**Hand-over after the visit to the rescue equipment supplier**

They equip mine rescue stations and want a tracked, flameproof inspection robot that goes into a gassy coal mine before the rescuers. Stations order one or two at a time, about 40 a year in all. Every robot is certified to the same papers, and station fitters look after it with ordinary hand tools, including changing a track.

What they need:
- **Size:** within 1,900 mm long, 950 wide and 1,250 high, to pass doors and ride in the cage. Mass aim 620 kg.
- **Driving:** 1.4 m/s on the level. Climbs and parks on 30°. Pulls 4,000 N on the level. Climbs a 200 mm step and wades 300 mm of water.
- **Duty:** 2 h of driving within a 6 h shift. It must charge from the stations' 51.2 V chargers, which talk CAN.
- **Link:** live pictures and readings from 1,000 m in, past several right-angle bends and ventilation doors.
- **Seeing:** zoom and heat pictures from one head that turns without end and tilts 80° up and down. Methane, carbon monoxide and oxygen readings.
- **Snags:** hanging cables catch on everything, so the highest point must take 500 N sideways.
- **Standards:** IEC 60079, Group I, Mb, including its rules on exposed light metals. The test house puts 1 MPa into each flameproof chamber. IP65.

Works cost should stay near 60,000 euros, since they compete with imported machines.

We would build it in our own shop: turning, milling, laser cutting, folding, welding and assembly. Our usual suppliers cover iron and aluminium castings, forgings, gears, rubber and plastic moulding, printing, plating, painting, heat treatment and circuit boards.

# The design

## What the mine asks of the machine

Adding up the pieces gives about 727 kg, not 620, so I size on 727 kg (7,132 N). With 5% rolling resistance, and the track's pull line 134 mm from the sprocket's axis:

- 30° slope: (3,566 + 309) N × 0.134 / 2 = 260 N m a side.
- 4,000 N pull: (4,000 + 357) N × 0.134 / 2 = 292 N m a side. This rules.
- 1 MPa in a chamber: this sets the hull plates, and with the lids over a third of the mass.

## Link, hull and lids: the options

| Question | Taken | Rejected, and why |
|---|---|---|
| Link | Fibre paid out from a reel on the robot, so it lies still | Reel at the base: 1,000 m weighs 9.2 kg and drags with 45 N at friction 0.5. Four right-angle bends multiply that by e^(0.5 × 2π) = 23, to 1 kN. Radio needs certified repeaters at the bends |
| Hull | Welded plate | Iron casting: patterns and cores spread over 40 a year do not suit the cost aim |
| Chambers | Three: electronics, battery, drives | One: its ribbed lid would weigh about 72 kg. The battery's weighs 27 kg with ribs |
| Lids | 10 mm plate with ribs 12 × 50 | Bare 10 mm plate: about 690 MPa. Plain 20 mm plate holds at a quarter of that, but weighs 42 kg |

## Keeping an explosion inside

One rib and its 130 mm of lid see 3.2 kN m at 1 MPa. With I = 505,000 mm⁴ the rib's top reaches 288 MPa, under the 355 of S355. The ribs also carry the reel and one tray.

The 10 mm sides, stern and bulkheads span 222 mm from floor to flange: p·b²/2t² = 246 MPa. The bow, also 10 mm, slopes over 256 mm and sees 327. The floor isn't shown yet: on free ends its last rail would reach 364 MPa, so the sides' hold on it must be worked out before the pressure test, and the rail thickened if that falls short. Each lid has a 25 mm flat flame path inside its O-ring, and every fixing screw's thread in a flameproof wall is blind.

The lid joint lies 379 mm above the floor, clear of the water. Below it lie the drive cartridges, behind O-rings and lip seals, and the stern ports on O-rings.

## Tracks that climb, pull and come off

The idler's axis stands 300 mm up, so the band meets a 200 mm step on its rising front. Three trailing arms a side give their wheels about 49 mm of travel in 15°. The first wheel shares a sprung plate with the idler. Paired wheel discs straddle the track's guide lugs.

An M10 screw runs the idler back 30 mm, which frees about 53 mm of band for a track change with spanners.

## Torque and force, axis by axis

| Axis | Needs | Has |
|---|---|---|
| Sprocket | 292 N m | 9.55 N m × 36 × 0.93 = 319 N m, rounded down; the gearbox is rated 450 |
| Parking on 30° | 239 N m | Brake: 16 N m × 36 = 576 N m |
| Tilt | Lamps: 1.72 kg × 9.81 × 0.11 m = 1.9 N m | 5 N m |
| Pan | Seal friction and a nearly balanced head | 5 N m |
| Reel | A few newtons, to lift fibre off the floor | 3.8 N m: 24 N on the full reel |
| Level wind | 54 N of fibre pull leaning 14°: 13 N | 60 N |

The gearbox key bears 15,950 N / (88 × 3 mm) = 60 MPa. Each sprocket shaft runs in two taper roller bearings in a flanged cartridge, so wheel loads stay out of the gearbox. The cartridge's web is the shaft's 25 mm flame path.

## A head that turns without end

Two barrels, one for each camera, stand either side of a column and balance it. Steppers drive 50:1 worms. These lock themselves, so no brakes are needed. A slip ring carries power and Ethernet. The spindle and both tilt shafts pass through 27 mm flame paths.

## Paying out the fibre

A pack 180 wide, from 140 to 322 mm across, holds 11.9 million mm³. At 3 × 3 mm per strand, 1,300 m takes 11.7 million.

The fibre bends at R60 on the level wind's sheave, or 20 diameters. Above the shell it runs over rollers in a guide that swivels freely and whose head is set by hand. That saves a flameproof motor, for the cost aim. A 4 mm plate under the crest takes the guide's snag load.

## What each family is made of

Forty a year does not pay for dies, so pieces are cut, folded, turned and welded.

| Family | Material | Process, and what it asks |
|---|---|---|
| Hull, lids, ribs | S355 | Laser, welding; joint faces milled afterwards |
| Arms, bogie plates | S355, 25 thick | Laser; bores and forks milled |
| Wheels, caps, stubs, hubs | C45, nickel-plated | Turned from bar |
| Sprockets; drive shafts | 42CrMo4 | Laser and hardened; turned |
| Nose, deck, shell | DC01, 2 thick | Laser, folding, welded seams; steel, because exposed light metal can spark on rust |
| Turret body | Stainless 316 | Turned, partly welded; seats in column, barrels and tilt housings keep 1 mm and are bored last |
| Turret's inner brackets | Aluminium 6061, enclosed | Milled, turned |
| Reel, trays | S235, zinc-plated | Laser, turning |
| Sheave, guide rollers, eye | Acetal | Turned; the sheave's 140 cm² face needs an antistatic grade, as IEC 60079-0 allows 100 |

Motors, gearboxes, tracks, dampers, bearings, cameras, lamps, glands, sensors and battery modules are bought.

## Power low, signals high

Two 25.6 V, 100 Ah modules in series match the 51.2 V chargers. They feed a 160 A fuse, an isolator and a contactor through 50 mm² cable. Flameproof glands pass each bulkhead and the front lid. The lid's leads have loops, so it lifts 200 mm before anything is unplugged.

## Building it and getting back in

1. Weld the bosses into stern and sides, and machine drive pads and ports while the plates lie flat. Weld the hull, mill its flanges, pressure-test and paint.
2. Fit gear motors, cartridges, arms, rollers, sprockets and tracks.
3. Fit battery and electronics, then the lids.
4. Mount reel and shell. Thread the fibre through the rear hatch, then fit nose and turret.

For service, the turret looks ahead and the shell lifts off past it: 110 mm up, 140 back, then up.

## Check against the brief

| Target | Verdict |
|---|---|
| 1,900 × 950 × 1,250 mm | Met: about 1,726 × 840 × 1,113 with the idler fully out |
| 620 kg | Missed: about 727 kg, over a third of it hull and lids. At 620 kg the 4,000 N pull would need a grip of 0.66, so before release I ask the supplier whether the stations can take 727 kg |
| 1.4 m/s | Met: 1.6 m/s at 4,140 rpm |
| 30° slope, parking | Met on torque; grip to be tested |
| 4,000 N pull | Met on torque: 292 of 319 N m at an assumed 5% rolling resistance, and 316 at 10%; the true figure is to be measured. Both tow eyes share the load; needs a grip of 0.56, to be tested |
| 200 mm step, 300 mm water | To be tested |
| 2 h in 6 h | To be tested: about 3.6 of 5.1 kWh, taking 10% rolling resistance for rough floors |
| 51.2 V CAN chargers | Met on voltage and CAN wiring; charging to be tested |
| 1,000 m link | Met on length: 1,300 m; fibre caught in a door to be tested |
| Endless pan, 80° tilt | Met: 90° each way |
| Zoom and heat pictures, three gases | Met: 30x zoom camera, 384 × 288 thermal imager, and a sensor for CH4, CO and O2 |
| 500 N snag | To be tested: about 170 MPa in the crest plate |
| Track change by hand | To be tested |
| IEC 60079, IP65 | To be tested; no light metal is exposed, as all aluminium sits in closed housings |
| 1 MPa | To be tested, with doubts on floor, bow and lid screws |
| 60,000 euros | Not costed: parts and shop hours must be added up before any price is given. Served by the welded hull, die-free pieces and the motorless guide |

Trade-offs, with what stays open:

- **10 mm plates:** at 8 mm, belly with bow, stern plate and bulkheads would save about 16 kg. But the strip formula then gives 385 MPa at the edges of stern and bulkheads, and 510 at the bow, so they would yield there in the pressure test. A bow rib would add mass, and leave stern and bulkheads yielding. Even at 10 mm the bow's 327 MPa is close to the 355 of S355, so its set must be measured, and a bow rib added if it takes one.
- **Screws:** the worst lid screw may carry 27 kN, an estimate, hence class 12.9, with a proof load of 35.5 kN. Four M5 screws hold each barrel end at 122 MPa in shear. Two would stand at 244, with little in hand, and an explosion could throw the end off.
- **Rear view:** the shell blocks the head's level view astern. A fixed tail camera covers it, but without zoom or heat; I ask the supplier whether that will do.
- **Fibre:** the guide's rollers bend it at R42, 14 diameters, because the fork has no room for more. The cable's maker must allow that in motion, or the fork must grow.
- **Last road wheel:** the track's pull lifts it about 4 mm on the level, and more on a slope. The other wheels' loads are to be worked out with it up; its spring may need more preload.

design.py (build123d, millimetres) builds the pieces and their assembly, and ends with product, the parts list, where each made piece names the folder of its shop programs. Its other words: bodies: what moves as one, the first standing still; joins: how the copies of a body hold; joints: a tree, each at 0 in the pose drawn; stops: copies that meet at the end of a range; loops: pins that close a linkage; couples: gears, screws, belts and cables; followers: pushed along until they touch; rolls: how it runs on the floor; springs: their two ends; cables: drawn only; order: each copy with the way it comes from, and how far; show: about six seconds of the product at work; along: threaded on before the wire is fixed; yearly: how many are made in a year; spec: the ratings, loads, sizes and flows of such a product; drives: what moves each axis; tools: tool points with their payload. Part 1 of 5:

FILE: design.py
"""Tracked flameproof mine reconnaissance robot with a pan-tilt turret, a fibre reel and a fibre guide.

x runs across to the robot's left, y to the rear, z up. Plates and wheels of the running gear are built
as seen from the left side: their X is the robot's y, their Y its z, and their Z points outboard.
"""
import math
from collections import defaultdict
from functools import cache

from build123d import *


# ---------------------------------------------------------------- standards
PITCH = {3: 0.5, 4: 0.7, 5: 0.8, 6: 1, 8: 1.25, 10: 1.5, 12: 1.75, 20: 2.5}  # ISO 261 coarse
CLEAR = {3: 3.4, 4: 4.5, 5: 5.5, 6: 6.6, 8: 9, 10: 11, 12: 13.5}  # ISO 273 medium
CAP_HEAD = {3: (5.5, 2.5), 4: (7, 3), 5: (8.5, 4), 6: (10, 5), 8: (13, 6), 10: (16, 8), 12: (18, 10)}  # ISO 4762: head, key
COUNTERBORE = {4: 8, 5: 10, 6: 11, 10: 18}
CIRCLIP = {15: (14.3, 1, 2.2, 3.6), 20: (19, 1.2, 2.6, 4), 25: (23.9, 1.2, 3, 4.4), 30: (28.6, 1.5, 3.5, 5), 50: (47, 2, 5.1, 6.9)}  # DIN 471: groove, thickness, width, lug
BEARING = {"626": (6, 19, 6), "3202": (15, 35, 15.9), "3204": (20, 47, 20.6), "6004": (20, 42, 12), "6805": (25, 37, 7), "6905": (25, 42, 9), "6006": (30, 55, 13)}
NYLON_NUT = {5: (8, 4.7, 6.2), 8: (13, 6.8, 9.2), 20: (30, 18, 24)}  # ISO 7040: flats, hexagon, height
BONDED_SEAL, BONDED_T = {10: (10.7, 12.6, 16), 12: (12.7, 14.6, 18)}, 1.5  # lip, inside and outside of the steel ring
SEALED_HOLE = 10.5  # carries the lip of an M10 bonded seal all round
CHAMFER, PLAY, SLIP, DRILL_POINT = 0.5, 0.05, 0.02, 140
PRESS = {20: 0.03, 25: 0.04, 38: 0.05, 66: 0.09}  # interference by diameter; the hoop stress stays under 0.6 of yield
JOURNAL_FIT = 0.01  # k5, under a ball bearing's inner ring
FACE_SEAL = dict(cord=2.5, wide=3.3, deep=1.9)  # O-rings under the flanges on the hull (ISO 3601-2)
SEAM_GAP = 0.1  # each edge of a welded sheet seam stands back so far
WELD_STOCK = 1  # left in a bore, or on a face, that is cut once its piece is welded


def circle_of(count, diameter, start=0):
    """Evenly spaced points on a pitch circle."""
    return [(diameter / 2 * math.cos(a), diameter / 2 * math.sin(a)) for a in (math.radians(start + 360 * k / count) for k in range(count))]


def spaced(first, last, count):
    return [first + (last - first) * k / (count - 1) for k in range(count)]


def seat_of(bearing):
    """The bore for a ball bearing's outer ring: M7, and N7 for the larger ones."""
    outside = BEARING[bearing][1]
    return outside - (0.02 if outside > 45 else 0.01)


def groove(diameter, floor, start, end):
    """The four corners of a square groove in a turned outline."""
    return [(diameter, start, 0), (floor, start), (floor, end), (diameter, end, 0)]


def clip_groove(shaft, face, way=1, diameter=None):
    """A DIN 471 groove whose bearing flank lies at face, listed with z rising."""
    floor, thick, *_ = CIRCLIP[shaft]
    return groove(diameter or shaft, floor, *sorted((face, face + way * (thick + (0.15 if thick == 2 else 0.1)))))


# ---------------------------------------------------------------- hull
HULL_X, SIDE_T, BELLY_T, BELLY_BEND = 235, 10, 10, 20
INNER_X = HULL_X - SIDE_T
FLOOR_Z, SIDE_TOP = 138, 360
BOW_FOOT, BOW_TOP, STERN = -553, -680, 787  # inner faces
STERN_SEAM, STERN_VEE = 200, 5  # the stern above this butt weld is a plate of its own, small enough for the mill once its bosses are in
FLANGE_X, FLANGE_T, FLANGE_Y = 243, 19, (-690, STERN + BELLY_T)
FLANGE_Z, FLANGE_VEE = SIDE_TOP + FLANGE_T, 3  # the flanges are welded to each other in a vee, and faced flush
BULKHEAD_Y, BULKHEAD_T = (-275, 290), 10  # three chambers: electronics, battery, drives
CHAMBERS = dict(zip(("front", "battery", "drive"), zip((FLANGE_Y[0], *BULKHEAD_Y), (*BULKHEAD_Y, FLANGE_Y[1]))))
RIM, OPENING_R = 50, 20  # flat flame path of 25 inside the O-ring (IEC 60079-1)
LID_T, LID_GAP, LID_EDGE, LID_THREAD = 10, 1, 13, 12  # every thread in a flameproof wall is blind, with 3 mm of metal or more behind it
LID_Z = FLANGE_Z + LID_T
RIB = dict(t=12, high=50, end=18, flat=150, half=230, screws=26)  # across the lids, with a screw on both sides of each end
RIB_Y = {"front": (-590, -505), "battery": (-120, 10, 140), "drive": (423, 543, 663)}
RIB_Z, RIB_SCREW_X, RIB_THREAD = LID_Z + RIB["high"], 134, 14
SEAL_OUT, SEAL_CORD, SEAL_GROOVE, SEAL_DEPTH = 27.5, 3.5, 4.8, 2.7
GLAND_THREAD = 15  # IEC 60079-1 asks for five full turns in the wall
BULKHEAD_GLANDS = [(x, 339) for x in spaced(-110, 66, 5)]  # M20 x 1.5
LID_GLANDS = [(s * x, y) for s in (1, -1) for y in (-620, -548, -445) for x in (165, 125)]  # M16 x 1.5
BREATHERS, BREATHER_THREAD = [(-60, -200), (60, -200)], 25  # M25 x 1.5, in the battery's lid: a module that vents 400 l in two minutes raises the chamber by 0.04 MPa
RAIL, RAIL_HOLES = dict(t=15, high=44, end=24, flat=135, half=INNER_X), (40, 78, 130)  # ribs across the floor, low at their ends to pass under the motors
RAIL_Y = {"front": (-481, -364), "battery": spaced(-194, 224, 4), "drive": (465, 583)}
RAIL_Z = FLOOR_Z + RAIL["high"]
SKIRT_SCREW_Z, NOSE_SCREW_Y, DECK_SCREW_Y = 367.5, (-590, -430), (-225, 20, 225, 560)  # where a key passes between the wheels
SKIRT_THREAD = 11
BOSS_SHANK, BOSS_THREAD, BOSS_DOWEL, WELD_PLAY = 18, 17.5, 3, 0.2  # blind M10 bosses, welded into the sides; those of the stubs stand out as dowels
TOW_EYES, TOW_SHANK, TOW_COLLAR, TOW_THREAD = [(-170, 328), (170, 328)], 28, 6, 23.5  # DIN 580 M12
TOW_BOSS = [(0, -28), (TOW_SHANK, -28, 1), (TOW_SHANK, 0), (38, 0), (38, TOW_COLLAR), (0, TOW_COLLAR)]
STERN_PORTS, PORT_D, PORT_SEAL, PORT_SCREWS = {"Isolator": (56, 280), "Charge socket": (-56, 280)}, 48, 52, circle_of(4, 70, 45)
PORT_SHANK, PORT_COLLAR, PORT_BORE, PORT_THREAD = 60, 18, PORT_D + 0.1, 10


def boss_outline(proud):
    return [(0, -26), (BOSS_SHANK, -26, 1.5), (BOSS_SHANK, -SIDE_T - 4), (24, -SIDE_T - 4), (24, -SIDE_T), (BOSS_SHANK, -SIDE_T), (BOSS_SHANK, proud), (0, proud)]


def port_outline(stock=0):
    """Its bore is a flame path of 27 mm."""
    lead = CHAMFER + stock / 2
    return [(PORT_BORE - stock, -BELLY_T, lead), (PORT_SHANK, -BELLY_T), (PORT_SHANK, 0), (88, 0), (88, PORT_COLLAR), (PORT_BORE - stock, PORT_COLLAR, lead)]


def lid_screws(chamber):
    (front, rear), x = CHAMBERS[chamber], HULL_X - LID_EDGE
    ribs = RIB_Y[chamber] + (TURRET_Y,) * (chamber == "front")
    first, last = ([(a, y) for a in spaced(-x, x, 7) if math.hypot(a, y - TURRET_Y) > SPINE_X] for y in (front + LID_GAP + LID_EDGE, rear - LID_GAP - LID_EDGE))
    return [*first, *((a, y + s * RIB["screws"]) for a in (-x, x) for y in ribs for s in (-1, 1)), *last]


# ---------------------------------------------------------------- running gear
TRACK_X, TRACK_W, BAND_T, TREAD_H = 345, 150, 18, 12
LUG_X, LUG_H, CORE_R, CORE_H = (16, 27.5), 28, 12.5, 11.5  # the discs let the lugs wander 1.5, and they pass the arms by 3.5
WHEEL_D, IDLER_D, ROLLER_D, SPROCKET_D = 130, 155, 90, 250
WHEEL_Z = BAND_T + TREAD_H + WHEEL_D / 2
WHEEL_Y = (-530, -105, 205, 515)
IDLER, SPROCKET, ROLLER_Y, ROLLER_Z = (-752, 300), (705, 240), (-297, 323), 410
TRACK_WHEELS = [((WHEEL_Y[0], WHEEL_Z), WHEEL_D / 2), ((WHEEL_Y[-1], WHEEL_Z), WHEEL_D / 2), (SPROCKET, SPROCKET_D / 2),
                ((ROLLER_Y[1], ROLLER_Z), ROLLER_D / 2), ((ROLLER_Y[0], ROLLER_Z), ROLLER_D / 2), (IDLER, IDLER_D / 2)]
DISC_IN, DISC_W, DISH_Z, SEAT_TOP = 29, 38, 26, 24.6  # a disc's inner face from the track's middle; its width, dish and bearing
WHEEL_CAP = dict(d=76, pcd=60, screw=5, thread=12, bearing="3204")
ROLLER_CAP = dict(d=58, pcd=46, screw=4, thread=12, bearing="3202")
CAP_H, RIM_T, HUB_OD, HOLLOW_DEPTH = 16, 9, 72, 21


def disc_outline(diameter, rim, cap):
    (_, outside, width), seat = BEARING[cap["bearing"]], seat_of(cap["bearing"])
    return [(outside - 6, 0), (diameter, 0, 2), (diameter, DISC_W, -3), (diameter - 2 * rim, DISC_W, 2), (diameter - 2 * rim, DISH_Z),
            (seat, DISH_Z), (seat, SEAT_TOP - width), (outside - 6, SEAT_TOP - width)]


def cap_outline(cap):
    seat = BEARING[cap["bearing"]][1]
    return [(seat - 7, SEAT_TOP - DISH_Z, 0.3), (seat - 0.1, SEAT_TOP - DISH_Z, 0.3), (seat - 0.1, 0), (cap["d"], 0), (cap["d"], CAP_H, 1.5), (0, CAP_H), (0, CAP_H - 4), (seat - 7, CAP_H - 4)]


def axle_outline(cap, neck, middle):
    """A journal and a circlip at each end; middle lists the corners between the two necks."""
    bore, _, width = BEARING[cap["bearing"]]
    journal, clip, shoulder = bore + JOURNAL_FIT, DISC_IN + SEAT_TOP, DISC_IN + SEAT_TOP - width
    return [(0, -clip - 4), (journal, -clip - 4), *clip_groove(bore, -clip, -1, journal), (journal, -shoulder), (neck, -shoulder), *middle,
            (neck, AXLE_COLLAR), (neck, shoulder), (journal, shoulder), *clip_groove(bore, clip, 1, journal), (journal, clip + 4), (0, clip + 4)]


def pressed_axle(cap, seat, plate):
    """Pressed into a plate up to its collar."""
    neck, tight = seat - 0.5, seat + PRESS[seat]
    return axle_outline(cap, neck, [(neck, -plate / 2 - 1), (tight, -plate / 2), (tight, plate / 2), (seat + 6, plate / 2), (seat + 6, AXLE_COLLAR)])


ARM_T, CARRIER_T, AXLE_SEAT, ROLLER_SEAT, AXLE_COLLAR = 25, 20, 25, 20, DISC_IN - 2
ROAD_WHEEL, IDLER_WHEEL, RETURN_ROLLER = disc_outline(WHEEL_D, RIM_T, WHEEL_CAP), disc_outline(IDLER_D, RIM_T, WHEEL_CAP), disc_outline(ROLLER_D, 7, ROLLER_CAP)
AXLE, ROLLER_AXLE = pressed_axle(WHEEL_CAP, AXLE_SEAT, ARM_T), pressed_axle(ROLLER_CAP, ROLLER_SEAT, CARRIER_T)

# The idler's axle slides in a slot of the bogie, and is the nut of the screw that tensions the track. Lengths run back along the screw from the idler's centre
ADJUSTER = dict(dip=28, axle=32, slot=32.4, collar=44, washer=4, neck=11, pocket=(99, 119), wide=54, screw=120, nose=34)  # an open spanner swings in the pocket
TENSION_RANGE = (-30, 7)  # gives 53 mm of slack to change the track, and takes up 12 mm of stretch
IDLER_LAND = 23  # the plate is faced on both sides to this thickness, under the axle's collar and washer
IDLER_HALF, LAND_W = IDLER_LAND / 2 + 0.1, ADJUSTER["collar"] + 2
IDLER_WASHER = [(25, 0), (ADJUSTER["collar"], 0), (ADJUSTER["collar"], ADJUSTER["washer"]), (25, ADJUSTER["washer"])]
IDLER_CLIP = IDLER_HALF + ADJUSTER["washer"] + PLAY
IDLER_AXLE = axle_outline(WHEEL_CAP, 25 - PLAY, [*clip_groove(25, -IDLER_CLIP, -1, 25 - PLAY), (25 - PLAY, -IDLER_HALF), (ADJUSTER["axle"], -IDLER_HALF), (ADJUSTER["axle"], IDLER_HALF),
                                                 (ADJUSTER["collar"], IDLER_HALF), (ADJUSTER["collar"], AXLE_COLLAR)])

ARM_REACH, BOGIE_PIVOT = (170, -155), (-600, 300)
PIVOTS = [BOGIE_PIVOT, *((y - ARM_REACH[0], WHEEL_Z - ARM_REACH[1]) for y in WHEEL_Y[1:])]
BOSS_D, BOSS_SEAT, BOSS_HALF, EYE_R, ARM_HALF = 88, 66, 30, 28, 21
ARM_RECESS = dict(start=62, end=182, width=18, depth=5)
PIVOT_D, BUSH = 30, dict(od=38, length=20, flange=46, collar=4)  # sintered bronze, ISO 2795
PIVOT_PCD, PIVOT_THREAD = 66, 11
PIVOT_SEAL, BOSS_END = (45, 58, 7), 42  # a lip seal in the inboard end, which lets old grease out
PIVOT_BOSS = [(PIVOT_SEAL[1], -BOSS_END), (BOSS_SEAT - 0.5, -BOSS_END), (BOSS_SEAT - 0.5, -ARM_T / 2 - 1), (BOSS_SEAT + PRESS[BOSS_SEAT], -ARM_T / 2), (BOSS_SEAT + PRESS[BOSS_SEAT], ARM_T / 2),
              (BOSS_D, ARM_T / 2), (BOSS_D, BOSS_HALF, 1.5), (BUSH["od"], BOSS_HALF), (BUSH["od"], -BOSS_HALF), (PIVOT_SEAL[1], -BOSS_HALF)]
PIVOT_CAP_H = 12
PIVOT_CAP = [(50, 0), (90, 0, 1.5), (90, PIVOT_CAP_H, 1), (0, PIVOT_CAP_H), (0, 9.5), (50, 9.5)]
STUB_D, STUB_FLANGE, STUB_SCREWS, STUB_HOLLOW, STUB_SOCKET = 55, 15, circle_of(4, 76, 45), (38, 46), (BOSS_SHANK + 0.5, BOSS_DOWEL + 0.5)
STUB_TURN = (30, 0, 0, 0)  # the first stub's screws stand square to the bow
GREASE_WAY, NIPPLE_Z, NIPPLE_THREAD = 10, 57, 8  # grease runs along the stub into the cap, and back through both bushes
STUB_SHOULDER, STUB_CLIP = (TRACK_X - HULL_X + s * (BOSS_HALF + BUSH["collar"] + 0.1) for s in (-1, 1))
PIVOT_STUB = [(0, STUB_HOLLOW[1]), STUB_HOLLOW, (STUB_HOLLOW[0], 0), (100, 0), (100, STUB_FLANGE, 1), (STUB_D, STUB_FLANGE, -2), (STUB_D, 65, 1), (PIVOT_SEAL[0], 65), (PIVOT_SEAL[0], STUB_SHOULDER, 0.8),
              (PIVOT_D - PLAY, STUB_SHOULDER), *clip_groove(PIVOT_D, STUB_CLIP, diameter=PIVOT_D - PLAY), (PIVOT_D - PLAY, STUB_CLIP + 4.5), (GREASE_WAY, STUB_CLIP + 4.5), (GREASE_WAY, NIPPLE_Z - 4), (0, NIPPLE_Z - 5.8)]

DAMPER_L, DAMPER_TOP_Z, DAMPER_EYE, DAMPER_LEAN = 165, 333, 12, (26, 0, 0, 0)
DAMPER_TOPS = [(-484, DAMPER_TOP_Z), *((y - 25, DAMPER_TOP_Z) for y in WHEEL_Y[1:])]
DAMPER_FEET = [(y - DAMPER_L * math.sin(math.radians(a)), z - DAMPER_L * math.cos(math.radians(a))) for (y, z), a in zip(DAMPER_TOPS, DAMPER_LEAN)]
SPRING, SPRING_WIRE, SPRING_TURNS = dict(foot=34, top=142, coil=44), (11, 6.5, 6.5, 8), (6.5, 9, 9, 8)
DAMPER_KINDS = ("Bogie damper", "Damper", "Damper", "Rear damper")
# The first wheel carries 820 N and gives from 1080 N on. Full pull astern turns the bogie by 6 degrees and frees 19 mm of track; the sprocket's teeth would take 50 to let go
# The last spring also bears the pull of the track's tight run: its wheel stands 4 mm up on the level, and 18 mm up on a slope of 38 degrees
SWING = (10, 15, 15, 15)  # degrees of bump, 15 mm at the first wheel and 50 at a trailing one
LUG_R, FORK_W, FORK_SAW, FORK_LIFT, PIN_HOLE = 13, 12.4, 80, 24, 10
DAMPER_PIN = dict(d=PIN_HOLE - 0.03, head=(16, 7), key=5, thread=13)  # ISO 7379: its ground shoulder spans the whole fork, and bears 250 MPa at the bogie's full stroke
BASE_PLATE = dict(back=30, ahead=92, high=88, t=10, drain=20)  # from the bar's middle, with X toward the damper
BASE_SCREWS = [(-15, -48), (78, -48), (78, 2)]  # they straddle the damper's line of force
BAR, BAR_WALL, BAR_R, BAR_AHEAD, EAR_R, EAR_SLOT = 40, 4, 6, 55, 14, 16  # square hollow section, EN 10210
BAR_L = TRACK_X - ARM_T / 2 - HULL_X - BASE_PLATE["t"]
TO_DAMPER = [-1 if lean else 1 for lean in DAMPER_LEAN]
BAR_Y = [y - way * BAR_AHEAD for (y, _), way in zip(DAMPER_TOPS, TO_DAMPER)]
BLOCK_PAD, GUIDE_TONGUE = 15, dict(y=-24, wide=8, high=4, deep=4.5, play=0.2)  # the tongue, midway between jack screw and roller, keeps the carrier upright
BLOCK, BLOCK_Z, BLOCK_SCREWS, BLOCK_GRIP = (65, 50, TRACK_X - CARRIER_T / 2 - HULL_X - BLOCK_PAD), 329, [(-20, 0), (20, 0)], 57
LEDGE, LEDGE_X = (30, 15, 60), 50
JACK_Y = -(BLOCK[0] + LEDGE[0]) / 2
CARRIER_FOOT, CARRIER_EAR, CARRIER_HEAD, CLAMP_THREAD, CLAMP_SLOT, JACK_L, JACK_HEAD = 302, (380, 395), 22, 22, 15, 70, 6.4
ROLLER_LIFT = (-7, 7)  # sets the height of the track's upper run


def damper_stroke(station):
    """How far a damper closes at full bump."""
    pivot = Vector(PIVOTS[station])
    return DAMPER_L - (pivot + (Vector(DAMPER_FEET[station]) - pivot).rotate(Axis.Z, SWING[station]) - Vector(DAMPER_TOPS[station])).length


# ---------------------------------------------------------------- track drive
TEETH, TOOTH_R, VALLEY_R, SPROCKET_T = 10, 134, 32, 20
HUB_D, HUB_FLANGE, HUB_SCREWS = 80, 12, circle_of(5, 104)
DRIVE_RATIO, DRIVE_SCREWS, CARTRIDGE_PILOT, CARTRIDGE_FLANGE, CARTRIDGE_SEAL = 36, circle_of(6, 128, 30), 100, 16, 142
DRIVE_PAD, GEARBOX_FLANGE = dict(d=158, t=23, thread=15, proud=3), (80, 188, 13)  # the pad is welded through the side; both its faces are machined, for the gearbox and for the cartridge
PAD_IN = -SIDE_T - DRIVE_PAD["proud"]  # from the hull's side
PAD_OUT = PAD_IN + DRIVE_PAD["t"]
GEARBOX_SCREWS, CARTRIDGE_TOP = [(x, y) for x in (-28, 28) for y in (-82, 82)], PAD_OUT + CARTRIDGE_FLANGE
TAPER_BORE = 45  # bore of the 30209 bearings, which stand back to back
TAPER_OD = 85  # outside diameter
TAPER_T = 20.75  # width in all, back to back
TAPER_B = 19  # width of the inner ring
TAPER_CW = 16  # width of the outer ring
TAPER_RI = 1.5  # inner ring: corner radius at the back, smallest
TAPER_RO = 1.5  # outer ring: corner radius at the back, smallest
TAPER_ROLLER = 9.4  # roller diameter, middle
TAPER_N = 19  # rollers
TAPER_ANGLE = 14.931  # outer raceway from the axis
TAPER_LEAN = 13.06  # roller axis from the shaft's axis
TAPER_APEX = -129.426  # height where the cones meet
TAPER_S = 143.826  # from there to the roller's middle
CUP_Z, SEAL_Z, HUB_Z = (16, 48), 70, (80, 141)  # from the hull's side
CUP_SHOULDER, CAGE_ROOM = 74, 3  # the 30209's abutment; a puller's claws also get behind the cup there
WEB_Z = (CUP_Z[0] + CAGE_ROOM, CUP_Z[1] - CAGE_ROOM)
CONE_Z = (CUP_Z[0] - TAPER_T, CUP_Z[1] + TAPER_T)
CUP_SEAT = TAPER_OD - 0.04  # P7; the lock nut sets the play
CARTRIDGE = [(CUP_SEAT, PAD_IN - 6), (CARTRIDGE_PILOT - PLAY, PAD_IN - 6, 1), (CARTRIDGE_PILOT - PLAY, PAD_OUT), (156, PAD_OUT), (156, CARTRIDGE_TOP, 1), (104, CARTRIDGE_TOP, -2), (104, 78.5, 1.5), (CUP_SEAT, 78.5),
             (CUP_SEAT, CUP_Z[1]), (CUP_SHOULDER, CUP_Z[1]), (CUP_SHOULDER, WEB_Z[1]), (TAPER_BORE + 0.3, WEB_Z[1]),
             (TAPER_BORE + 0.3, WEB_Z[0]), (CUP_SHOULDER, WEB_Z[0]), (CUP_SHOULDER, CUP_Z[0]), (CUP_SEAT, CUP_Z[0])]  # its web is the shaft's flame path
SHAFT_END, JOURNAL, SHAFT_SEAL, SHAFT_TAIL, SHAFT_TIP = 40, TAPER_BORE + 0.02, 55, -130, 174
LOCK_THREAD, NUT_THREAD = (-17, -3), (HUB_Z[1] - 1, SHAFT_TIP)  # M45 x 1.5 and M20
DRIVE_SHAFT = [(0, SHAFT_TAIL), (SHAFT_END - SLIP, SHAFT_TAIL, 1), (SHAFT_END - SLIP, LOCK_THREAD[0]), (45, LOCK_THREAD[0], 1.2), *groove(45, 42.5, LOCK_THREAD[1] - 3, LOCK_THREAD[1])[:3], (JOURNAL, LOCK_THREAD[1], 0), (JOURNAL, CONE_Z[1]), (SHAFT_SEAL, CONE_Z[1]), (SHAFT_SEAL, HUB_Z[0], 1),
               (45 - SLIP, HUB_Z[0]), (45 - SLIP, NUT_THREAD[0], 1), (16.5, NUT_THREAD[0]), (16.5, NUT_THREAD[0] + 5), (20, NUT_THREAD[0] + 5, 0), (20, SHAFT_TIP, 1.8), (0, SHAFT_TIP)]
KEYS = {"Sprocket key": dict(w=14, h=9, l=56, z=110, shaft=45, deep=5.5), "Gearbox key": dict(w=12, h=8, l=100, z=-75, shaft=SHAFT_END, deep=5)}  # DIN 6885 A; the gearbox's bears 60 MPa at rated torque, 81 at peak
SPROCKET_Z = TRACK_X - HULL_X - SPROCKET_T / 2
SPROCKET_HUB = [(45, HUB_Z[0], 1), (70, HUB_Z[0]), (70, SPROCKET_Z - HUB_FLANGE), (126, SPROCKET_Z - HUB_FLANGE), (126, SPROCKET_Z), (HUB_D - PLAY, SPROCKET_Z), (HUB_D - PLAY, HUB_Z[1], 3), (45, HUB_Z[1])]
HUB_KEYWAY = 26.3
END_WASHER = [(20.5, 0), (58, 0), (58, 6, 1.5), (20.5, 6)]
GEARBOX = dict(r=72, wide=132, nose=100, motor_in=67, deep=117)  # from the pad's inner face
MOTOR_SCREWS, MOTOR_FLANGE = circle_of(4, 145, 45), 12

# ---------------------------------------------------------------- covers: corners of the sheet's inner face, for the left side
SKIN_T, SKIN_BEND, TURRET_Y = 2, 4, -385
SKIRT, KNEE, EDGE, STEP, HOOD, LIP = (FLANGE_X, 360), (FLANGE_X, 446), (224, 497), (155, 497), (125, 523), (106, 523)  # the deck's section, as x and z
NOSE_Y, NOSE_X, BROW_Z, CORNER_Y, HOOD_FRONT, HOOD_WIDE_Y = -722, 114, 475, -692, (80, -667), -560
SLOPE_END, TAIL_FOOT, TAIL_TOP = -60, 810, 750
SPINE_X, PLINTH_Z, COLLAR_ARC = 110, 560, 179.5
SPINE = [(-355, PLINTH_Z), (-155, PLINTH_Z), (-65, 744), (133, 789), (288, 870), (515, 870), (612, 766)]  # y and z, from the plinth over the crest
POD_FOOT_Y, POD_X, POD_TOE, POD_RIDGE_Y, POD_BROW_Y = -85, 260, (220, 500.4), 380, 140
POD_Z = dict(belt=552, tail=627, brow=698, eave=750)
POD_REAR_Y = dict(toe=712, belt=720, tail=762, eave=657)
POD_RAKE, POD_SWEEP, POD_LEAN = 0.49, 0.35, 0.16  # slopes of the pod's front in z and x, and of its side
VENTS = dict(length=46, width=4)
CHIN_VENTS = spaced(-84, 84, 4)  # in the plate under the nose's overhang
NOSE_LAMP, NOSE_CAMERA, RANGE_SENSOR, PANEL_HOLE = (196, 415), (-68, 443), (0, 414), 20.3  # M20 x 1.5 stems
TAIL_FITTINGS, TAIL_FITTING_Z = {"Stop button": 120, "Hull camera": 0, "Antenna": -120}, 440
HATCHES, HATCH_R, HATCH_GAP = {"Front hatch": (150, 110), "Rear hatch": (320, 130)}, 8, 0.6  # flush; through the rear one a hand reaches fibre, gas sensor and plugs
FRONT_HATCH_Z, REAR_HATCH_Z = 625, 695
STRAP, STRAP_SCREWS = (48, 36, 4), [(-16, 9), (16, 9)]  # welded behind a seam
GAS_INLET = (815, -50)  # z and x, behind the crest

# ---------------------------------------------------------------- turret
PAN, TILT_Z = -17, 710
BASE_D, BASE_Z, BASE_SEAT, BASE_TOP, TURRET_SCREWS, PEDESTAL_THREAD = 176, 547, 550, 616, circle_of(6, 195, PAN + 30), 15
PEDESTAL_BORE, PEDESTAL_D, PEDESTAL_TOP, PEDESTAL_SEAT, PEDESTAL_LEAD = 180, 190, 210, 31, 2
PAN_BEARING_Z, BASE_HOLLOW, BASE_SKIRT = (549, 594), (112, 160, 45), (174, 521)  # the skirt is a flame path of 26 mm in the pedestal
TURRET_SOCKET, SOCKET_THREAD, SOCKET_H, PLUG_H, PLUG_OUTLET = (-42, TURRET_Y), 25, 20, 44, (18, 32)  # M25 x 1.5
PAN_SEAT, PAN_JOURNAL = seat_of("6006"), BEARING["6006"][0] + JOURNAL_FIT
PAN_PATH, PAN_PATH_Z = 30.3, (PAN_BEARING_Z[0] + 15, PAN_BEARING_Z[1] - 2)  # the spindle's flame path between its bearings: 27 long, 0.3 of play (IEC 60079-1, group I)
TURRET_BASE = [(PAN_SEAT, BASE_Z), (BASE_SKIRT[0], BASE_Z), BASE_SKIRT, (179.9, BASE_SKIRT[1], 1), (179.9, BASE_SEAT), (216, BASE_SEAT), (216, PLINTH_Z + SKIN_T, 1), (BASE_D, PLINTH_Z + SKIN_T),
               *groove(BASE_D, 172, 588, 591), (BASE_D, 606, 0), (156, BASE_TOP, 0), (PAN_SEAT, BASE_TOP), (PAN_SEAT, PAN_BEARING_Z[1]), (48, PAN_BEARING_Z[1]), (48, PAN_PATH_Z[1]), (PAN_PATH, PAN_PATH_Z[1]),
               (PAN_PATH, PAN_PATH_Z[0]), (48, PAN_PATH_Z[0]), (48, PAN_BEARING_Z[0] + 13), (PAN_SEAT, PAN_BEARING_Z[0] + 13)]
COLUMN_D, COLUMN_BORE, COLUMN_Z, COLUMN_SEAM, TABLE_Z, SPINDLE_TOP = 160, 142, (632, 795), (764, 766), 634, 640
TURNTABLE = [(36, 618), (140, 618), (140, 623), (COLUMN_D, 630, 0), (COLUMN_D, COLUMN_Z[0]), (COLUMN_BORE - 0.1, COLUMN_Z[0]), (COLUMN_BORE - 0.1, TABLE_Z), (36, TABLE_Z)]
CAP_SCREWS, COLUMN_CAP_T = circle_of(6, 151), 12
CAP_SPIGOT, COLUMN_SEAT, COLUMN_LEAD = 25, 27, 1
COLUMN_CAP = [(126, -CAP_SPIGOT), (COLUMN_BORE - 0.1, -CAP_SPIGOT, 1), *groove(COLUMN_BORE - 0.1, 137.2, -8, -4), (COLUMN_BORE - 0.1, 0), (166, 0), (166, COLUMN_CAP_T, 2), (0, COLUMN_CAP_T), (0, 4), (126, 4)]
HOLLOW_D, SPINDLE_FOOT, SPINDLE_SEAL_Z = 25, 468, (619, 621)
SPINDLE_BORE, DRIVE_SLEEVE = 14, (18, 14)  # a rubber sleeve in the spindle's foot turns the slip ring's rotor, and gives to any run-out
SPINDLE = [(SPINDLE_BORE, SPINDLE_FOOT + DRIVE_SLEEVE[1], 0), (DRIVE_SLEEVE[0], SPINDLE_FOOT + DRIVE_SLEEVE[1]), (DRIVE_SLEEVE[0], SPINDLE_FOOT),
           (HOLLOW_D - SLIP, SPINDLE_FOOT), (HOLLOW_D - SLIP, 543), (PAN_JOURNAL, 543), *clip_groove(30, PAN_BEARING_Z[0], -1, PAN_JOURNAL), (PAN_JOURNAL, PAN_BEARING_Z[1] + 13),
           (36 - SLIP, PAN_BEARING_Z[1] + 13), *groove(36 - SLIP, 33.7, *SPINDLE_SEAL_Z), (36 - SLIP, TABLE_Z), (60, TABLE_Z), (60, SPINDLE_TOP), (SPINDLE_BORE, SPINDLE_TOP)]
EARTH_Z, EARTH_ANGLES = 599, (40, 220)  # bonding screws in the base
TURRET_TAPS = dict(base=8, table=10, column=11, sled=10)  # depths of blind threads
WORM_RATIO, WORM_CENTRES, WORM_HUB_SCREW = 50, 33, 17
WORM_Z = TILT_Z - WORM_CENTRES - SPINDLE_TOP  # over the bracket's foot
BRACKET = dict(wide=42, high=58, foot=6, inside=24, motor=29, bearing=32, wires=14, scallop=34, pilot=22.1, relief=16, key=6.6)
BRACKET_SCREWS = [(x, y) for x in (-15, 15) for y in (-16, 16)]
PAN_BRACKET_SCREWS = [(WORM_CENTRES - x, y) for x, y in BRACKET_SCREWS if x < 0]
BRACKET_DOWELS, DOWEL = [(-6, y) for y in (-19, 19)], (4, 12)  # they set the pan worm's distance from the spindle to 0.05
PAN_DOWELS = [(WORM_CENTRES - x, y) for x, y in BRACKET_DOWELS]
DOWEL_DEPTH, DOWEL_SLIP = DOWEL[1] / 2 + 1, DOWEL[0] + 0.03  # pressed into the base; the bracket slips over them
NEMA_SCREWS, NEMA_PILOT = [(x, y) for x in (-15.5, 15.5) for y in (-15.5, 15.5)], 22  # NEMA 17
ENCODER_D, HOLDER_Z, POST_L, POSTS, SLIP_SCREWS = 50, 465, 70, circle_of(4, 96, 90)[:3], circle_of(3, 35)
HOLDER_T = BASE_Z - POST_L - HOLDER_Z
SLIP_FLANGE, HOLDER_RIM = 44, 2  # the rim centres the slip ring
SLIP_HOLDER = [(27, 0), (SLIP_FLANGE + PLAY, 0), (SLIP_FLANGE + PLAY, -HOLDER_RIM), (110, -HOLDER_RIM), (110, HOLDER_T), (ENCODER_D + PLAY, HOLDER_T), (ENCODER_D + PLAY, HOLDER_T - 5), (27, HOLDER_T - 5)]
POST_D, POST_PILOT, POST_SOCKET, POST_THREAD = 12, (8, 5), 5.5, 18  # each standoff has a pilot in the base and one in the holder, in bored sockets
STANDOFF = [(CLEAR[5], -POST_PILOT[1], 0), (POST_PILOT[0] - SLIP, -POST_PILOT[1]), (POST_PILOT[0] - SLIP, 0), (POST_D, 0), (POST_D, POST_L), (POST_PILOT[0] - SLIP, POST_L),
            (POST_PILOT[0] - SLIP, POST_L + POST_PILOT[1]), (CLEAR[5], POST_L + POST_PILOT[1], 0)]
NECK_D, NECK_X, BARREL_X = 60, (52, 126), 180
TILT_BEARINGS, TILT_PATH, TILT_PATH_X, TRUNNION_SHOULDER = {"6805": 87, "6905": 108}, HOLLOW_D + 0.2, (57, 85), 117  # both bearings go in from outside, each against a shoulder
TILT_STOP = [(5.2, 0, 0), (9.5, 0), (9.5, 2), (20, 2), (20, 10), (9.5, 10), (9.5, 13), (5.2, 13, 0)]  # on the worm wheel's hub; it meets the bracket's walls at 94 degrees each way
REEL_SEAT, WORM_SEAT = map(seat_of, ("6004", "626"))
TRUNNION_D, WIRE_HOLE_X = 40, 36
TRUNNION = [(12, 1), (HOLLOW_D - SLIP, 1), (HOLLOW_D - SLIP, TRUNNION_SHOULDER), (28, TRUNNION_SHOULDER), (28, NECK_X[1] + 1), (TRUNNION_D - 0.1, NECK_X[1] + 1), (TRUNNION_D - 0.1, 139), (12, 139)]
BARREL_D, BARREL_BORE, BARREL_Z = 104, 94, (-112, 76)  # a barrel's own Z looks ahead
BARREL_MOUTH, END_COLLAR, END_GROOVE = 96.5, (96, 13), (-21, -17)  # the end screws stand in the wide mouth, which the O-ring passes untouched
SPIGOT, BARREL_SEAT, END_SCREW, END_TURNS, END_THREAD = 47, 48, 7.5, (0, 90, 180, 270), 8  # inside screws and O-ring lies an unbroken flame path of 25 mm (IEC 60079-1)
WINDOW_D, WINDOW_Z, WINDOW_SEAT, WINDOW_GASKET = 64, (-11.5, -2.5), 64.4, 1  # cemented, and clamped against the ring's lip from inside
RETAINER = dict(d=66, pitch=1.5, bore=52, long=10, pins=58, pin=3)  # M66 x 1.5, turned by a pin spanner
RETAINER_Z = WINDOW_Z[0] - WINDOW_GASKET - RETAINER["long"]
RETAINER_THREAD = (RETAINER_Z - 1.5, WINDOW_Z[0] + 1.5)
WINDOW_RETAINER = [(RETAINER["bore"], 0), (RETAINER["d"], 0, 1), (RETAINER["d"], RETAINER["long"], 1), (RETAINER["bore"], RETAINER["long"])]
RING_FACE, GUARD = 6.5, dict(d=60, t=4, spoke=3)  # the guard lies on the lip's outer side, 5 mm off the window; a blow of 7 J dents it by 2.5
END_SPIGOT = [(BARREL_BORE - 0.1, -SPIGOT, 1), *groove(BARREL_BORE - 0.1, 89.2, *END_GROOVE), (BARREL_BORE - 0.1, -END_COLLAR[1]), (END_COLLAR[0], -END_COLLAR[1]), (END_COLLAR[0], 0), (BARREL_D, 0)]
BARREL_BACK = [(68, -SPIGOT), *END_SPIGOT, (BARREL_D, 23, -18), (0, 23), (0, 17), (68, 17)]  # hollow, so that the barrel nearly balances
SLED, SLED_SCREWS, CAMERA_SCREWS, CAMERA_BACK = dict(wide=66, ears=86, drop=28, long=90, t=2), [(-38, -9), (38, -9)], (22, 78), 6
SPLITTER, SPLITTER_Y = (36, 18, 44), -13  # behind the sled, in the hollow of the barrel's back
SPLITTER_SCREWS = [(x, SPLITTER_Y) for x in (-12, 12)]
SHIELD = dict(t=1.5, wrap=62, back=BARREL_Z[0], side=62, tip=128)
LAMP_LEAN, LAMP_RISE, LAMP_STEM_Z = 15, 110, 10
LAMP_FACE, LAMP_GLASS_Z, LAMP_CUPS, LAMP_FLUTES = 35, 29, [(0, 0), *circle_of(6, 29, 30)], dict(count=10, d=9, deep=1.2, long=32)  # a reflector for each LED; flutes for the hand that aims it
LAMP_BOSS, LAMP_STEM = dict(d=22, low=BARREL_BORE / 2, top=61), (48 - LAMP_RISE, 70 - LAMP_RISE)  # 13 mm of the M12 x 1 stem are engaged
LAMP_BLANK = [(0, LAMP_BOSS["low"]), (LAMP_BOSS["d"] - 0.1, LAMP_BOSS["low"]), (LAMP_BOSS["d"] - 0.1, LAMP_BOSS["top"]), (0, LAMP_BOSS["top"])]


def seat_outline(bore, top, deep, lead, stock):
    """The mouth of a tube that takes a spigot; its face and bore keep their stock until the tube is welded."""
    return [(bore - stock, top + stock), (bore - stock, top - deep, 0), (bore, top - deep)] if stock else [(bore, top, lead)]


def pedestal_outline(stock=0):
    """Its chamfer squeezes an O-ring."""
    return [(PEDESTAL_BORE, LID_Z), (PEDESTAL_D, LID_Z), (PEDESTAL_D, BASE_SEAT - 33), (PEDESTAL_TOP, BASE_SEAT - 23), (PEDESTAL_TOP, BASE_SEAT + stock, CHAMFER + stock),
            *seat_outline(PEDESTAL_BORE, BASE_SEAT, PEDESTAL_SEAT, PEDESTAL_LEAD, stock)]


def column_outline(stock=0):
    return [(COLUMN_BORE, COLUMN_Z[0]), (COLUMN_D, COLUMN_Z[0]), *groove(COLUMN_D, COLUMN_D - 1.6, *COLUMN_SEAM), (COLUMN_D, COLUMN_Z[1] + stock, CHAMFER + stock),
            *seat_outline(COLUMN_BORE, COLUMN_Z[1], COLUMN_SEAT, COLUMN_LEAD, stock)]


def barrel_outline(stock=0):
    """Only the seats of the two spigots are bored to size, once trunnion and lamp boss are welded in."""
    bore, mouth = BARREL_BORE - stock, END_COLLAR[1] + 0.5
    end = [(BARREL_MOUTH, 0), (BARREL_MOUTH, mouth), (bore, mouth + BARREL_MOUTH - bore), *([] if stock else [(bore, BARREL_SEAT), (bore - WELD_STOCK, BARREL_SEAT)])]
    return [(BARREL_D, BARREL_Z[0]), (BARREL_D, BARREL_Z[1]), *((d, BARREL_Z[1] - z) for d, z in end), *((d, BARREL_Z[0] + z) for d, z in reversed(end))]


def window_ring_outline(threaded=True):
    (mouth, end), ledge = RETAINER_THREAD, RING_FACE - GUARD["t"]
    thread = [(WINDOW_SEAT, end, 0), (RETAINER["d"], end), (RETAINER["d"], mouth, 0)] if threaded else [(WINDOW_SEAT, mouth, 0.8)]
    return [(80, -SPIGOT), *END_SPIGOT, (BARREL_D, 5, 1), (76, 5), (76, RING_FACE), (GUARD["d"] + 0.3, RING_FACE), (GUARD["d"] + 0.3, ledge), (54, ledge), (54, WINDOW_Z[1]),
            (WINDOW_SEAT, WINDOW_Z[1]), *thread, (80, mouth)]


def tilt_housing_outline(stock=0):
    (inner, x0), (outer, x1) = ((seat_of(size) - stock, x) for size, x in TILT_BEARINGS.items())
    return [(ENCODER_D + PLAY, NECK_X[0]), (NECK_D - 0.1, NECK_X[0]), (NECK_D - 0.1, NECK_X[1], 1), (outer, NECK_X[1], CHAMFER + stock / 2), (outer, x1), (inner, x1, CHAMFER + stock / 2), (inner, x0),
            (33, x0), (33, TILT_PATH_X[1]), *((TILT_PATH - stock, x, CHAMFER + stock / 2) for x in TILT_PATH_X[::-1]), (ENCODER_D + PLAY, TILT_PATH_X[0])]


# ---------------------------------------------------------------- fibre reel and level winder
REEL, REEL_D, DRUM_D, REEL_HALF, REEL_T, PACK_D, FIBRE_D = (150, 612), 340, 140, 90, 3, 322, 3
CHEEK_X, CHEEK_T, CHEEK_BEND, CHEEK_FOOT = 100, 6, 8, (-152, 20, 148)  # the foot's front, rear and outer edge
CHEEK_SCREWS, CHEEK_WINDOW = [(RIB_SCREW_X, y - REEL[0]) for y in RIB_Y["battery"][1:]], (-42, -95, 80)
REEL_SCREWS, JOINT_SCREWS, REEL_HOUSING_L, JOINT_THREAD = circle_of(4, 64, 45), circle_of(2, 38), 18, 6
REEL_HOUSING = [(REEL_SEAT, -CHEEK_T), (50, -CHEEK_T), (50, 0), (76, 0), (76, 6), (52, 6), (52, REEL_HOUSING_L), (28, REEL_HOUSING_L), (28, 8.5), (36, 8.5), (36, 7), (REEL_SEAT, 7)]
REEL_JOURNAL = BEARING["6004"][0] + JOURNAL_FIT
REEL_SHAFT = [(10, -114), (REEL_JOURNAL, -114), (REEL_JOURNAL, -CHEEK_X - 1), (25, -CHEEK_X - 1), (25, CHEEK_X + 1), (REEL_JOURNAL, CHEEK_X + 1), (REEL_JOURNAL, 114), (20 - SLIP, 116), (20 - SLIP, 153.5),
              (0, 153.5), (0, -48.2), (10, -50)]
FIBRE_HOLE_Z, PULLEY_X, PULLEY_D = -60, 126, (62.5, 30.7)  # HTD 5M, 40 and 20 teeth
PULLEY_FLAT, DRUM_T, FIBRE_HOLE = (9, 124), 3, 8  # the flat's height over the axis, and its start
REEL_MOTOR = tuple(Vector(224.4, 0).rotate(Axis.Z, 214))[:2]  # for a belt of 600
REEL_MOTOR_SCREWS, REEL_MOTOR_PILOT, REEL_MOTOR_L, BELT_W = circle_of(4, 52, 45), 32, 190, 15
PULLEY_SCREWS = ((20, 23), (14, -7))  # radius and height of the set screw in the big pulley, and in the small one
WINDER_Y, WINDER_TRAVEL, WINDER_SCREWS = 483, 85, [(x, y) for x in (-115, 115) for y in (-30, 30)]
WINDER_MOTOR, CARRIAGE_SCREWS = (10, 74, 38), [(-12, 52), (12, 52)]  # the motor's rear end; y and z of the arm's screws
SHEAVE_AT, SHEAVE_R, SHEAVE_HALF, SHEAVE_ARM_T = (-108, 68), 60, 10.3, 5  # y and z from the winder's foot; the fibre bends at 20 diameters
SHEAVE = [(16, -10), (2 * SHEAVE_R + 14, -10), (2 * SHEAVE_R + 14, -7.8, 0), (2 * SHEAVE_R - 1.6, 0, -2), (2 * SHEAVE_R + 14, 7.8, 0), (2 * SHEAVE_R + 14, 10), (16, 10)]
KEEPER_AT, KEEPER = tuple(Vector(SHEAVE_AT) + Vector(SHEAVE_R + 11, 0).rotate(Axis.Z, -45))[:2], (6, 24)  # a pin 1 mm from the rim keeps a slack fibre in the groove


def sleeve_outline(half):
    return [(8.2, -half), (16 - 0.1, -half), (16 - 0.1, half), (8.2, half)]


# ---------------------------------------------------------------- fibre guide
SWIVEL_Y, SWIVEL_SCREWS = 420, circle_of(4, 56, 45)
CREST_Z, DOUBLER = SPINE[4][1], (212, 170, 4)  # a plate under the crest spreads a knock on the guide
DOUBLER_Z, SWIVEL_HOLE = CREST_Z - DOUBLER[2], 40.4
FOOT_Z, FOOT, FOOT_SCREWS, FOOT_THREAD = 878, (92, 56, 20), (-18, 18), 11
SWIVEL_BUSH = [(25, -8), (70, -8), (70, 0), (40, 0), (40, FOOT_Z - DOUBLER_Z - 0.1), (25, FOOT_Z - DOUBLER_Z - 0.1)]
SWIVEL_PIN = [(12, -14, -SHEAVE_R), (20, -25, 0), (25 - PLAY, -25), *clip_groove(25, DOUBLER_Z - 8.1 - FOOT_Z, -1, 25 - PLAY), (25 - PLAY, -1), (25 + PRESS[25], 0), (25 + PRESS[25], FOOT[2]),
              (32, FOOT[2]), (32, FOOT[2] + 4), (12, FOOT[2] + 4, -3)]
FORK_X, FORK_T, FORK_WEB = FOOT[0] / 2, 3, (24, 88)  # the web begins so far up the front edge, and is so long
FORK = [(314, FOOT_Z), (450, FOOT_Z), (481, 917), (381, 1050), (247, 1025)]  # a cheek, as y and z
FORK_WINDOW, GUIDE_PINS = ((342, 983), 50), [(300, 1018), (377, 950)]
HEAD, HEAD_MOUTH, HEAD_DIP = dict(wide=88, high=72, long=150, seam=55, t=2, bend=6), (184, 1027), 20
HEAD_HINGE = tuple((Vector(GUIDE_PINS[0]) - Vector(HEAD_MOUTH)).rotate(Axis.Z, -HEAD_DIP))[:2]
FACE_T, WASHER_T, STOP_REACH = 3, 2, 33
HEAD_RANGE = [-17, 39]  # at the first, the head's edges lie on the flat of a nut in each cheek
HEAD_STOP = tuple(Vector(GUIDE_PINS[0]) + Vector(STOP_REACH, -HEAD_HINGE[1] - HEAD["high"] / 2 - NYLON_NUT[5][0] / 2).rotate(Axis.Z, HEAD_DIP + HEAD_RANGE[0]))[:2]
GUIDE_EYE = [(20, -26, -3), (50, -26), *clip_groove(50, -FACE_T, -1), (50, 0), (62, 0), (62, 3, 1), (56, 3, 0), (20, -3, -25)]
SLEEVE_L = HEAD["wide"] - 2 * HEAD["t"]
GUIDE_R, GUIDE_RIM = 42, 92  # the largest that the fork has room for: the fibre bends at 14 diameters
GUIDE_ROLLER = [(16, -41.5), (30, -41.5, 1), (30, -16), (GUIDE_RIM, -16, 1), (GUIDE_RIM, -12, 0), (2 * GUIDE_R - 1, 0, -6), (GUIDE_RIM, 12, 0), (GUIDE_RIM, 16, 1), (30, 16), (30, 41.5, 1), (16, 41.5)]
DISC_SPRING = dict(bore=8.2, d=16, t=0.6, fitted=0.75, count=3)  # 1.05 free; in series they keep 380 N on the head's friction washers

# ---------------------------------------------------------------- electrics
TRAY_T, EAR_T = 4, 4
TRAY_Z, DECK_Z = RAIL_Z + TRAY_T, RIB_Z + TRAY_T
TRAYS = {"front": (340, -556, -328), "drive": (174, 392, 736), "deck": (290, 410, 686)}  # width, front and rear edge
TRAY_SCREWS = {name: [(s * x, y) for s in (-1, 1) for y in ys]
               for name, x, ys in (("front", RAIL_HOLES[0], RAIL_Y["front"]), ("drive", RAIL_HOLES[1], RAIL_Y["drive"]), ("deck", RIB_SCREW_X, RIB_Y["drive"][::2]))}
MODULE, MODULE_X, MODULE_Y = (160, 436, 125), sum(RAIL_HOLES[::2]) / 2, sum(RAIL_Y["battery"][::3]) / 2
MODULE_Z, POLES, FUSE_STUD = RAIL_Z + MODULE[2], {"minus": (-55, -175), "plus": (-55, 175)}, (30, 0, 32)
MODULE_TURN, MODULE_THREADS = {"left": 180, "right": 0}, [(0, s * (MODULE[1] / 2 - 9)) for s in (-1, 1)]  # end for end, so that the link in front joins the left one's plus to the right one's minus
BOXES = {  # length over the ears, width, height; then x, y and turn of each copy
    "Controller": ((136, 84, 50), [(-100, -511, 0)]), "Wireless module": ((136, 36, 22), [(-100, -346, 0)]),
    "Converter": ((136, 62, 50), [(100, -524, 0)]), "Network switch": ((136, 52, 40), [(100, -462, 0)]),
    "Motion driver": ((136, 44, 28), [(100, -411, 0)]), "Safety barrier": ((136, 40, 90), [(100, -346, 0)]), "Motion relay": ((80, 36, 40), [(0, -430, 90)]),
    "Output barrier": ((70, 40, 60), [(0, -520, 90)]),
    "Track driver": ((200, 60, 110), [(36, 502, 90), (-36, 502, 90)]), "Contactor": ((100, 52, 66), [(0, 631, 0)]),
    "Fuse block": ((100, 30, 34), [(0, 676, 0)]), "Charge relay": ((90, 40, 50), [(0, 715, 0)]),
    "Gas sensor": ((130, 70, 140), [(-57, 650, 0)]), "Sounder": ((90, 30, 50), [(-70, 592, 0)]), "Plug box": ((110, 50, 45), [(66, 640, 0)]),
    "Battery manager": ((2 * MODULE_X + 14, 30, 24), [(0, RAIL_Y["battery"][0], 0)])}
BOXES_ON = {"front": list(BOXES)[:8], "drive": list(BOXES)[8:12], "deck": list(BOXES)[12:15]}
NOSE_BOX, NOSE_PLUG_L, NOSE_LOOP = (250, 30, 26), 38, (-510, 492)  # on the lid's first rib; the nose's leads run back to this y at this height, so that it lifts 200 mm before they are unplugged

NOSE_SOCKET_X = {"left lamp": 60, "range sensor": 20, "camera": -20, "right lamp": -60}
BOARD, BOARD_AT, BOARD_LIFT = (124, 84, 1.6), (-100, -417), 7
BOARD_SCREWS = [(x * (BOARD[0] / 2 - 5), y * (BOARD[1] / 2 - 5)) for x in (-1, 0, 1) for y in (-1, 1)]
BOARD_PLUGS = {"supply": (-40, 34), "drives": (-22, 34), "battery": (10, 34), "stop": (36, 34), "controller": (-38, -34), "motion": (-16, -34), "lamps": (12, -34), "barrier": (36, -34)}  # pin 1 of each


def box_screws(*names):
    """Where the screws of these bought units stand."""
    return [tuple(Vector(x, y) + Vector(s * (BOXES[name][0][0] / 2 - 7), 0).rotate(Axis.Z, turn))[:2] for name in names for x, y, turn in BOXES[name][1] for s in (-1, 1)]


# ================================================================ modelling aids
UP, DOWN = (Align.CENTER, Align.CENTER, Align.MIN), (Align.CENTER, Align.CENTER, Align.MAX)


def facing(origin, way, across=None):
    """A place whose Z points the given way."""
    return Location(Plane(origin, across, way) if across else Plane(origin, z_dir=way))


def outline(corners):
    """A face through corners (x, y); a third value chamfers that corner, or rounds it if it is negative."""
    points, runs = [Vector(c[:2]) for c in corners], []
    for k, (corner, p) in enumerate(zip(corners, points)):
        size = corner[2] if len(corner) > 2 else 0
        back, ahead = (points[k - 1] - p).normalized(), (points[(k + 1) % len(points)] - p).normalized()
        half = math.radians(back.get_angle(ahead)) / 2
        leg = size if size >= 0 else -size / math.tan(half)
        crown = [p - (back + ahead).normalized() * size * (1 / math.sin(half) - 1)] if size < 0 else []
        runs.append([p + back * leg, *crown, p + ahead * leg] if size else [p])
    edges = []
    for run, following in zip(runs, runs[1:] + runs[:1]):
        if len(run) > 1:
            edges.append(Edge.make_three_point_arc(*run) if len(run) == 3 else Edge.make_line(*run))
        edges.append(Edge.make_line(run[-1], following[0]))
    face = Face(Wire(edges))
    return face if face.normal_at().Z > 0 else -face


def section(corners, edge=CHAMFER):
    """Half the section of a turned piece, from corners (diameter, z) that run anticlockwise; square outer corners are chamfered."""
    points, out = [Vector(c[0] / 2, c[1]) for c in corners], []
    for k, (corner, p) in enumerate(zip(corners, points)):
        a, b = p - points[k - 1], points[(k + 1) % len(points)] - p
        square = p.X > 0 and a.normalized().cross(b.normalized()).Z > 0.999
        out.append((p.X, p.Y, corner[2] if len(corner) > 2 else min(edge, 0.3 * a.length, 0.3 * b.length) * square))
    return Plane.XZ * outline(out)


def turned(corners, edge=CHAMFER, mode=Mode.ADD):
    revolve(section(corners, edge), Axis.Z, mode=mode)


def ring(bore, outside, low, high, mode=Mode.ADD):
    turned([(bore, low), (outside, low), (outside, high), (bore, high)], 0, mode)


def tangents(wheels, grow=0):
    """The straight runs of a taut band from each of the wheels ((x, y), radius) to the next; it goes round them anticlockwise."""
    runs = []
    for (a, r), (b, s) in zip(wheels, wheels[1:]):
        span = Vector(b) - Vector(a)
        out = span.normalized().rotate(Axis.Z, -math.degrees(math.acos((r - s) / span.length)))
        runs.append((Vector(a) + out * (r + grow), Vector(b) + out * (s + grow)))
    return runs


def wrapped(wheels, grow=0):
    """The face inside such a band, when it is endless."""
    runs, edges = tangents(wheels + wheels[:1], grow), []
    for (start, end), (following, _) in zip(runs, runs[1:] + runs[:1]):
        edges += [Edge.make_line(start, end), Edge.make_tangent_arc(end, (end - start).normalized(), following)]
    return Face(Wire(edges))


def tapped(size, depth):
    """A blind thread at each current location, with its core hole two pitches deeper."""
    core, deep = round(size - PITCH[size] + 0.01, 1), depth + 2 * PITCH[size]
    tip = deep + core / 2 / math.tan(math.radians(DRILL_POINT / 2))
    add(Solid.revolve(section([(0, -tip), (core, -deep), (core, -depth), (size, -depth), (size, 0), (0, 0)], 0), 360, Axis.Z), mode=Mode.SUBTRACT)


def reamed(size, depth):
    """A blind dowel hole at each current location, with its drilled hole 1 deeper."""
    core = size - 0.2
    tip = depth + 1 + core / 2 / math.tan(math.radians(DRILL_POINT / 2))
    add(Solid.revolve(section([(0, -tip), (core, -depth - 1), (core, -depth), (size, -depth), (size, 0), (0, 0)], 0), 360, Axis.Z), mode=Mode.SUBTRACT)


def at_height(points, z):
    return Locations(*[(x, y, z) for x, y in points])


def normal_of(facet):
    return sum((a.cross(b) for a, b in zip(facet, facet[1:] + facet[:1])), Vector()).normalized()


def folded(facets, thick, radius, others=()):
    """One sheet, bent between each facet and the next. A facet lists its inner face's corners, anticlockwise from outside.
    Where it meets one of the others it ends in an open corner seam."""
    facets, others = ([[Vector(p) for p in facet] for facet in group] for group in (facets, others))
    sides = lambda facet: list(zip(facet, facet[1:] + facet[:1]))
    flats, bends = [], {}
    for k, facet in enumerate(facets):
        normal, lines = normal_of(facet), []
        for a, b in sides(facet):
            along, back, bend = (b - a).normalized(), 0, None
            for j, other in enumerate(facets + others):
                if (b, a) in sides(other):
                    turn = math.atan2(normal.cross(normal_of(other)).dot(along), normal.dot(normal_of(other)))
                    bend = (j, turn) if j < len(facets) else None
                    back = math.tan(abs(turn) / 2) * (radius * bool(bend) + thick * (turn < 0)) + SEAM_GAP * (not bend)
            lines.append([a, along, back, bend])
        for first, second in zip(lines, lines[1:] + lines[:1]):
            if first[1].cross(second[1]).length < 1e-6:
                first[2] = second[2] = max(first[2], second[2])
        corners = []
        for (_, u, s, _), (p, v, t, _) in zip(lines[-1:] + lines, lines):
            sine = u.cross(v).dot(normal)
            corners.append(p + (normal.cross(v) * t if abs(sine) < 1e-6 else (v * s - u * t) / sine))
        flats.append(Solid.extrude(Face(Wire.make_polygon(corners)), normal * thick))
        bends.update({(k, line[3][0]): (*side, normal, line[3][1]) for line, side in zip(lines, sides(corners)) if line[3]})
    for k in range(len(facets) - 1):
        (a, b, normal, turn), (d, c, _, _) = bends[k, k + 1], bends[k + 1, k]
        along = (b - a).normalized()
        start, end = a + along * max(0, (c - a).dot(along)), b + along * min(0, (d - b).dot(along))
        edge = Face(Wire.make_polygon([start, end, end + normal * thick, start + normal * thick]))
        hinge = Axis(a - normal * radius, along) if turn > 0 else Axis(a + normal * (radius + thick), -along)
        flats.insert(2 * k + 1, Solid.revolve(edge, abs(math.degrees(turn)), hinge))
    for solid in flats:
        add(solid)


def mirrored(facet):
    return [(-x, y, z) for x, y, z in reversed(facet)]


def across(*corners):
    """A facet that spans the middle, from its left corners listed anticlockwise from outside."""
    return [*corners, *mirrored(corners)]


# ================================================================ hull
def opening(chamber, grow=0):
    front, rear = CHAMBERS[chamber]
    x, front, rear = HULL_X - RIM + grow, front + RIM - grow, rear - RIM + grow
    return outline([(a, b, -OPENING_R - grow) for a, b in ((-x, front), (x, front), (x, rear), (-x, rear))])


def on_stern(x, z):
    return facing((x, STERN + BELLY_T, z), (0, 1, 0), (1, 0, 0))


def pad_outline(grow=0):
    with BuildSketch(mode=Mode.PRIVATE) as plate:
        Circle(DRIVE_PAD["d"] / 2 + grow)
        RectangleRounded(*(size + 2 * grow for size in GEARBOX_FLANGE[:2]), 10 + grow)
        fillet(inside_corners(plate), 6 - grow)
    return plate.face()


SIDE_BOSSES = {"Stub boss": [tuple(Vector(pivot) + Vector(p).rotate(Axis.Z, turn))[:2] for pivot, turn in zip(PIVOTS, STUB_TURN) for p in STUB_SCREWS],
               "Screw boss": [(y + way * a, DAMPER_TOP_Z + b) for y, way in zip(BAR_Y, TO_DAMPER) for a, b in BASE_SCREWS]}


def make_hull_side():
    rake = (BOW_FOOT - BOW_TOP) / (SIDE_TOP - FLOOR_Z)
    ahead, keel, round_off = BELLY_T * math.hypot(1, rake), FLOOR_Z - BELLY_T, -BELLY_BEND - BELLY_T
    with BuildPart() as side:
        extrude(outline([(BOW_TOP - ahead, SIDE_TOP), (BOW_FOOT - ahead + rake * BELLY_T, keel, round_off), (FLANGE_Y[1], keel, round_off), (FLANGE_Y[1], SIDE_TOP)]), SIDE_T)
        with Locations(*sum(SIDE_BOSSES.values(), [])):
            Hole((BOSS_SHANK + WELD_PLAY) / 2)
        extrude(Pos(SPROCKET) * pad_outline(WELD_PLAY / 2), SIDE_T, mode=Mode.SUBTRACT)
    return side.part


def blind_boss(corners, size, depth):
    with BuildPart() as boss:
        turned(corners)
        with Locations((0, 0, corners[-1][1])):
            tapped(size, depth)
    return boss.part


def make_stub_boss():
    return blind_boss(boss_outline(BOSS_DOWEL), 10, BOSS_THREAD + BOSS_DOWEL)


def make_screw_boss():
    return blind_boss(boss_outline(0), 10, BOSS_THREAD)


def make_tow_boss():
    return blind_boss(TOW_BOSS, 12, TOW_THREAD)


def make_port_boss():
    with BuildPart() as boss:
        turned(port_outline())
        with at_height(PORT_SCREWS, PORT_COLLAR):
            tapped(5, PORT_THREAD)
    return boss.part


def make_block_pad():
    with BuildPart() as pad:
        Box(*BLOCK[:2], BLOCK_PAD, align=UP)
        with Locations(*BLOCK_SCREWS):
            Hole(10 / 2)
    return pad.part
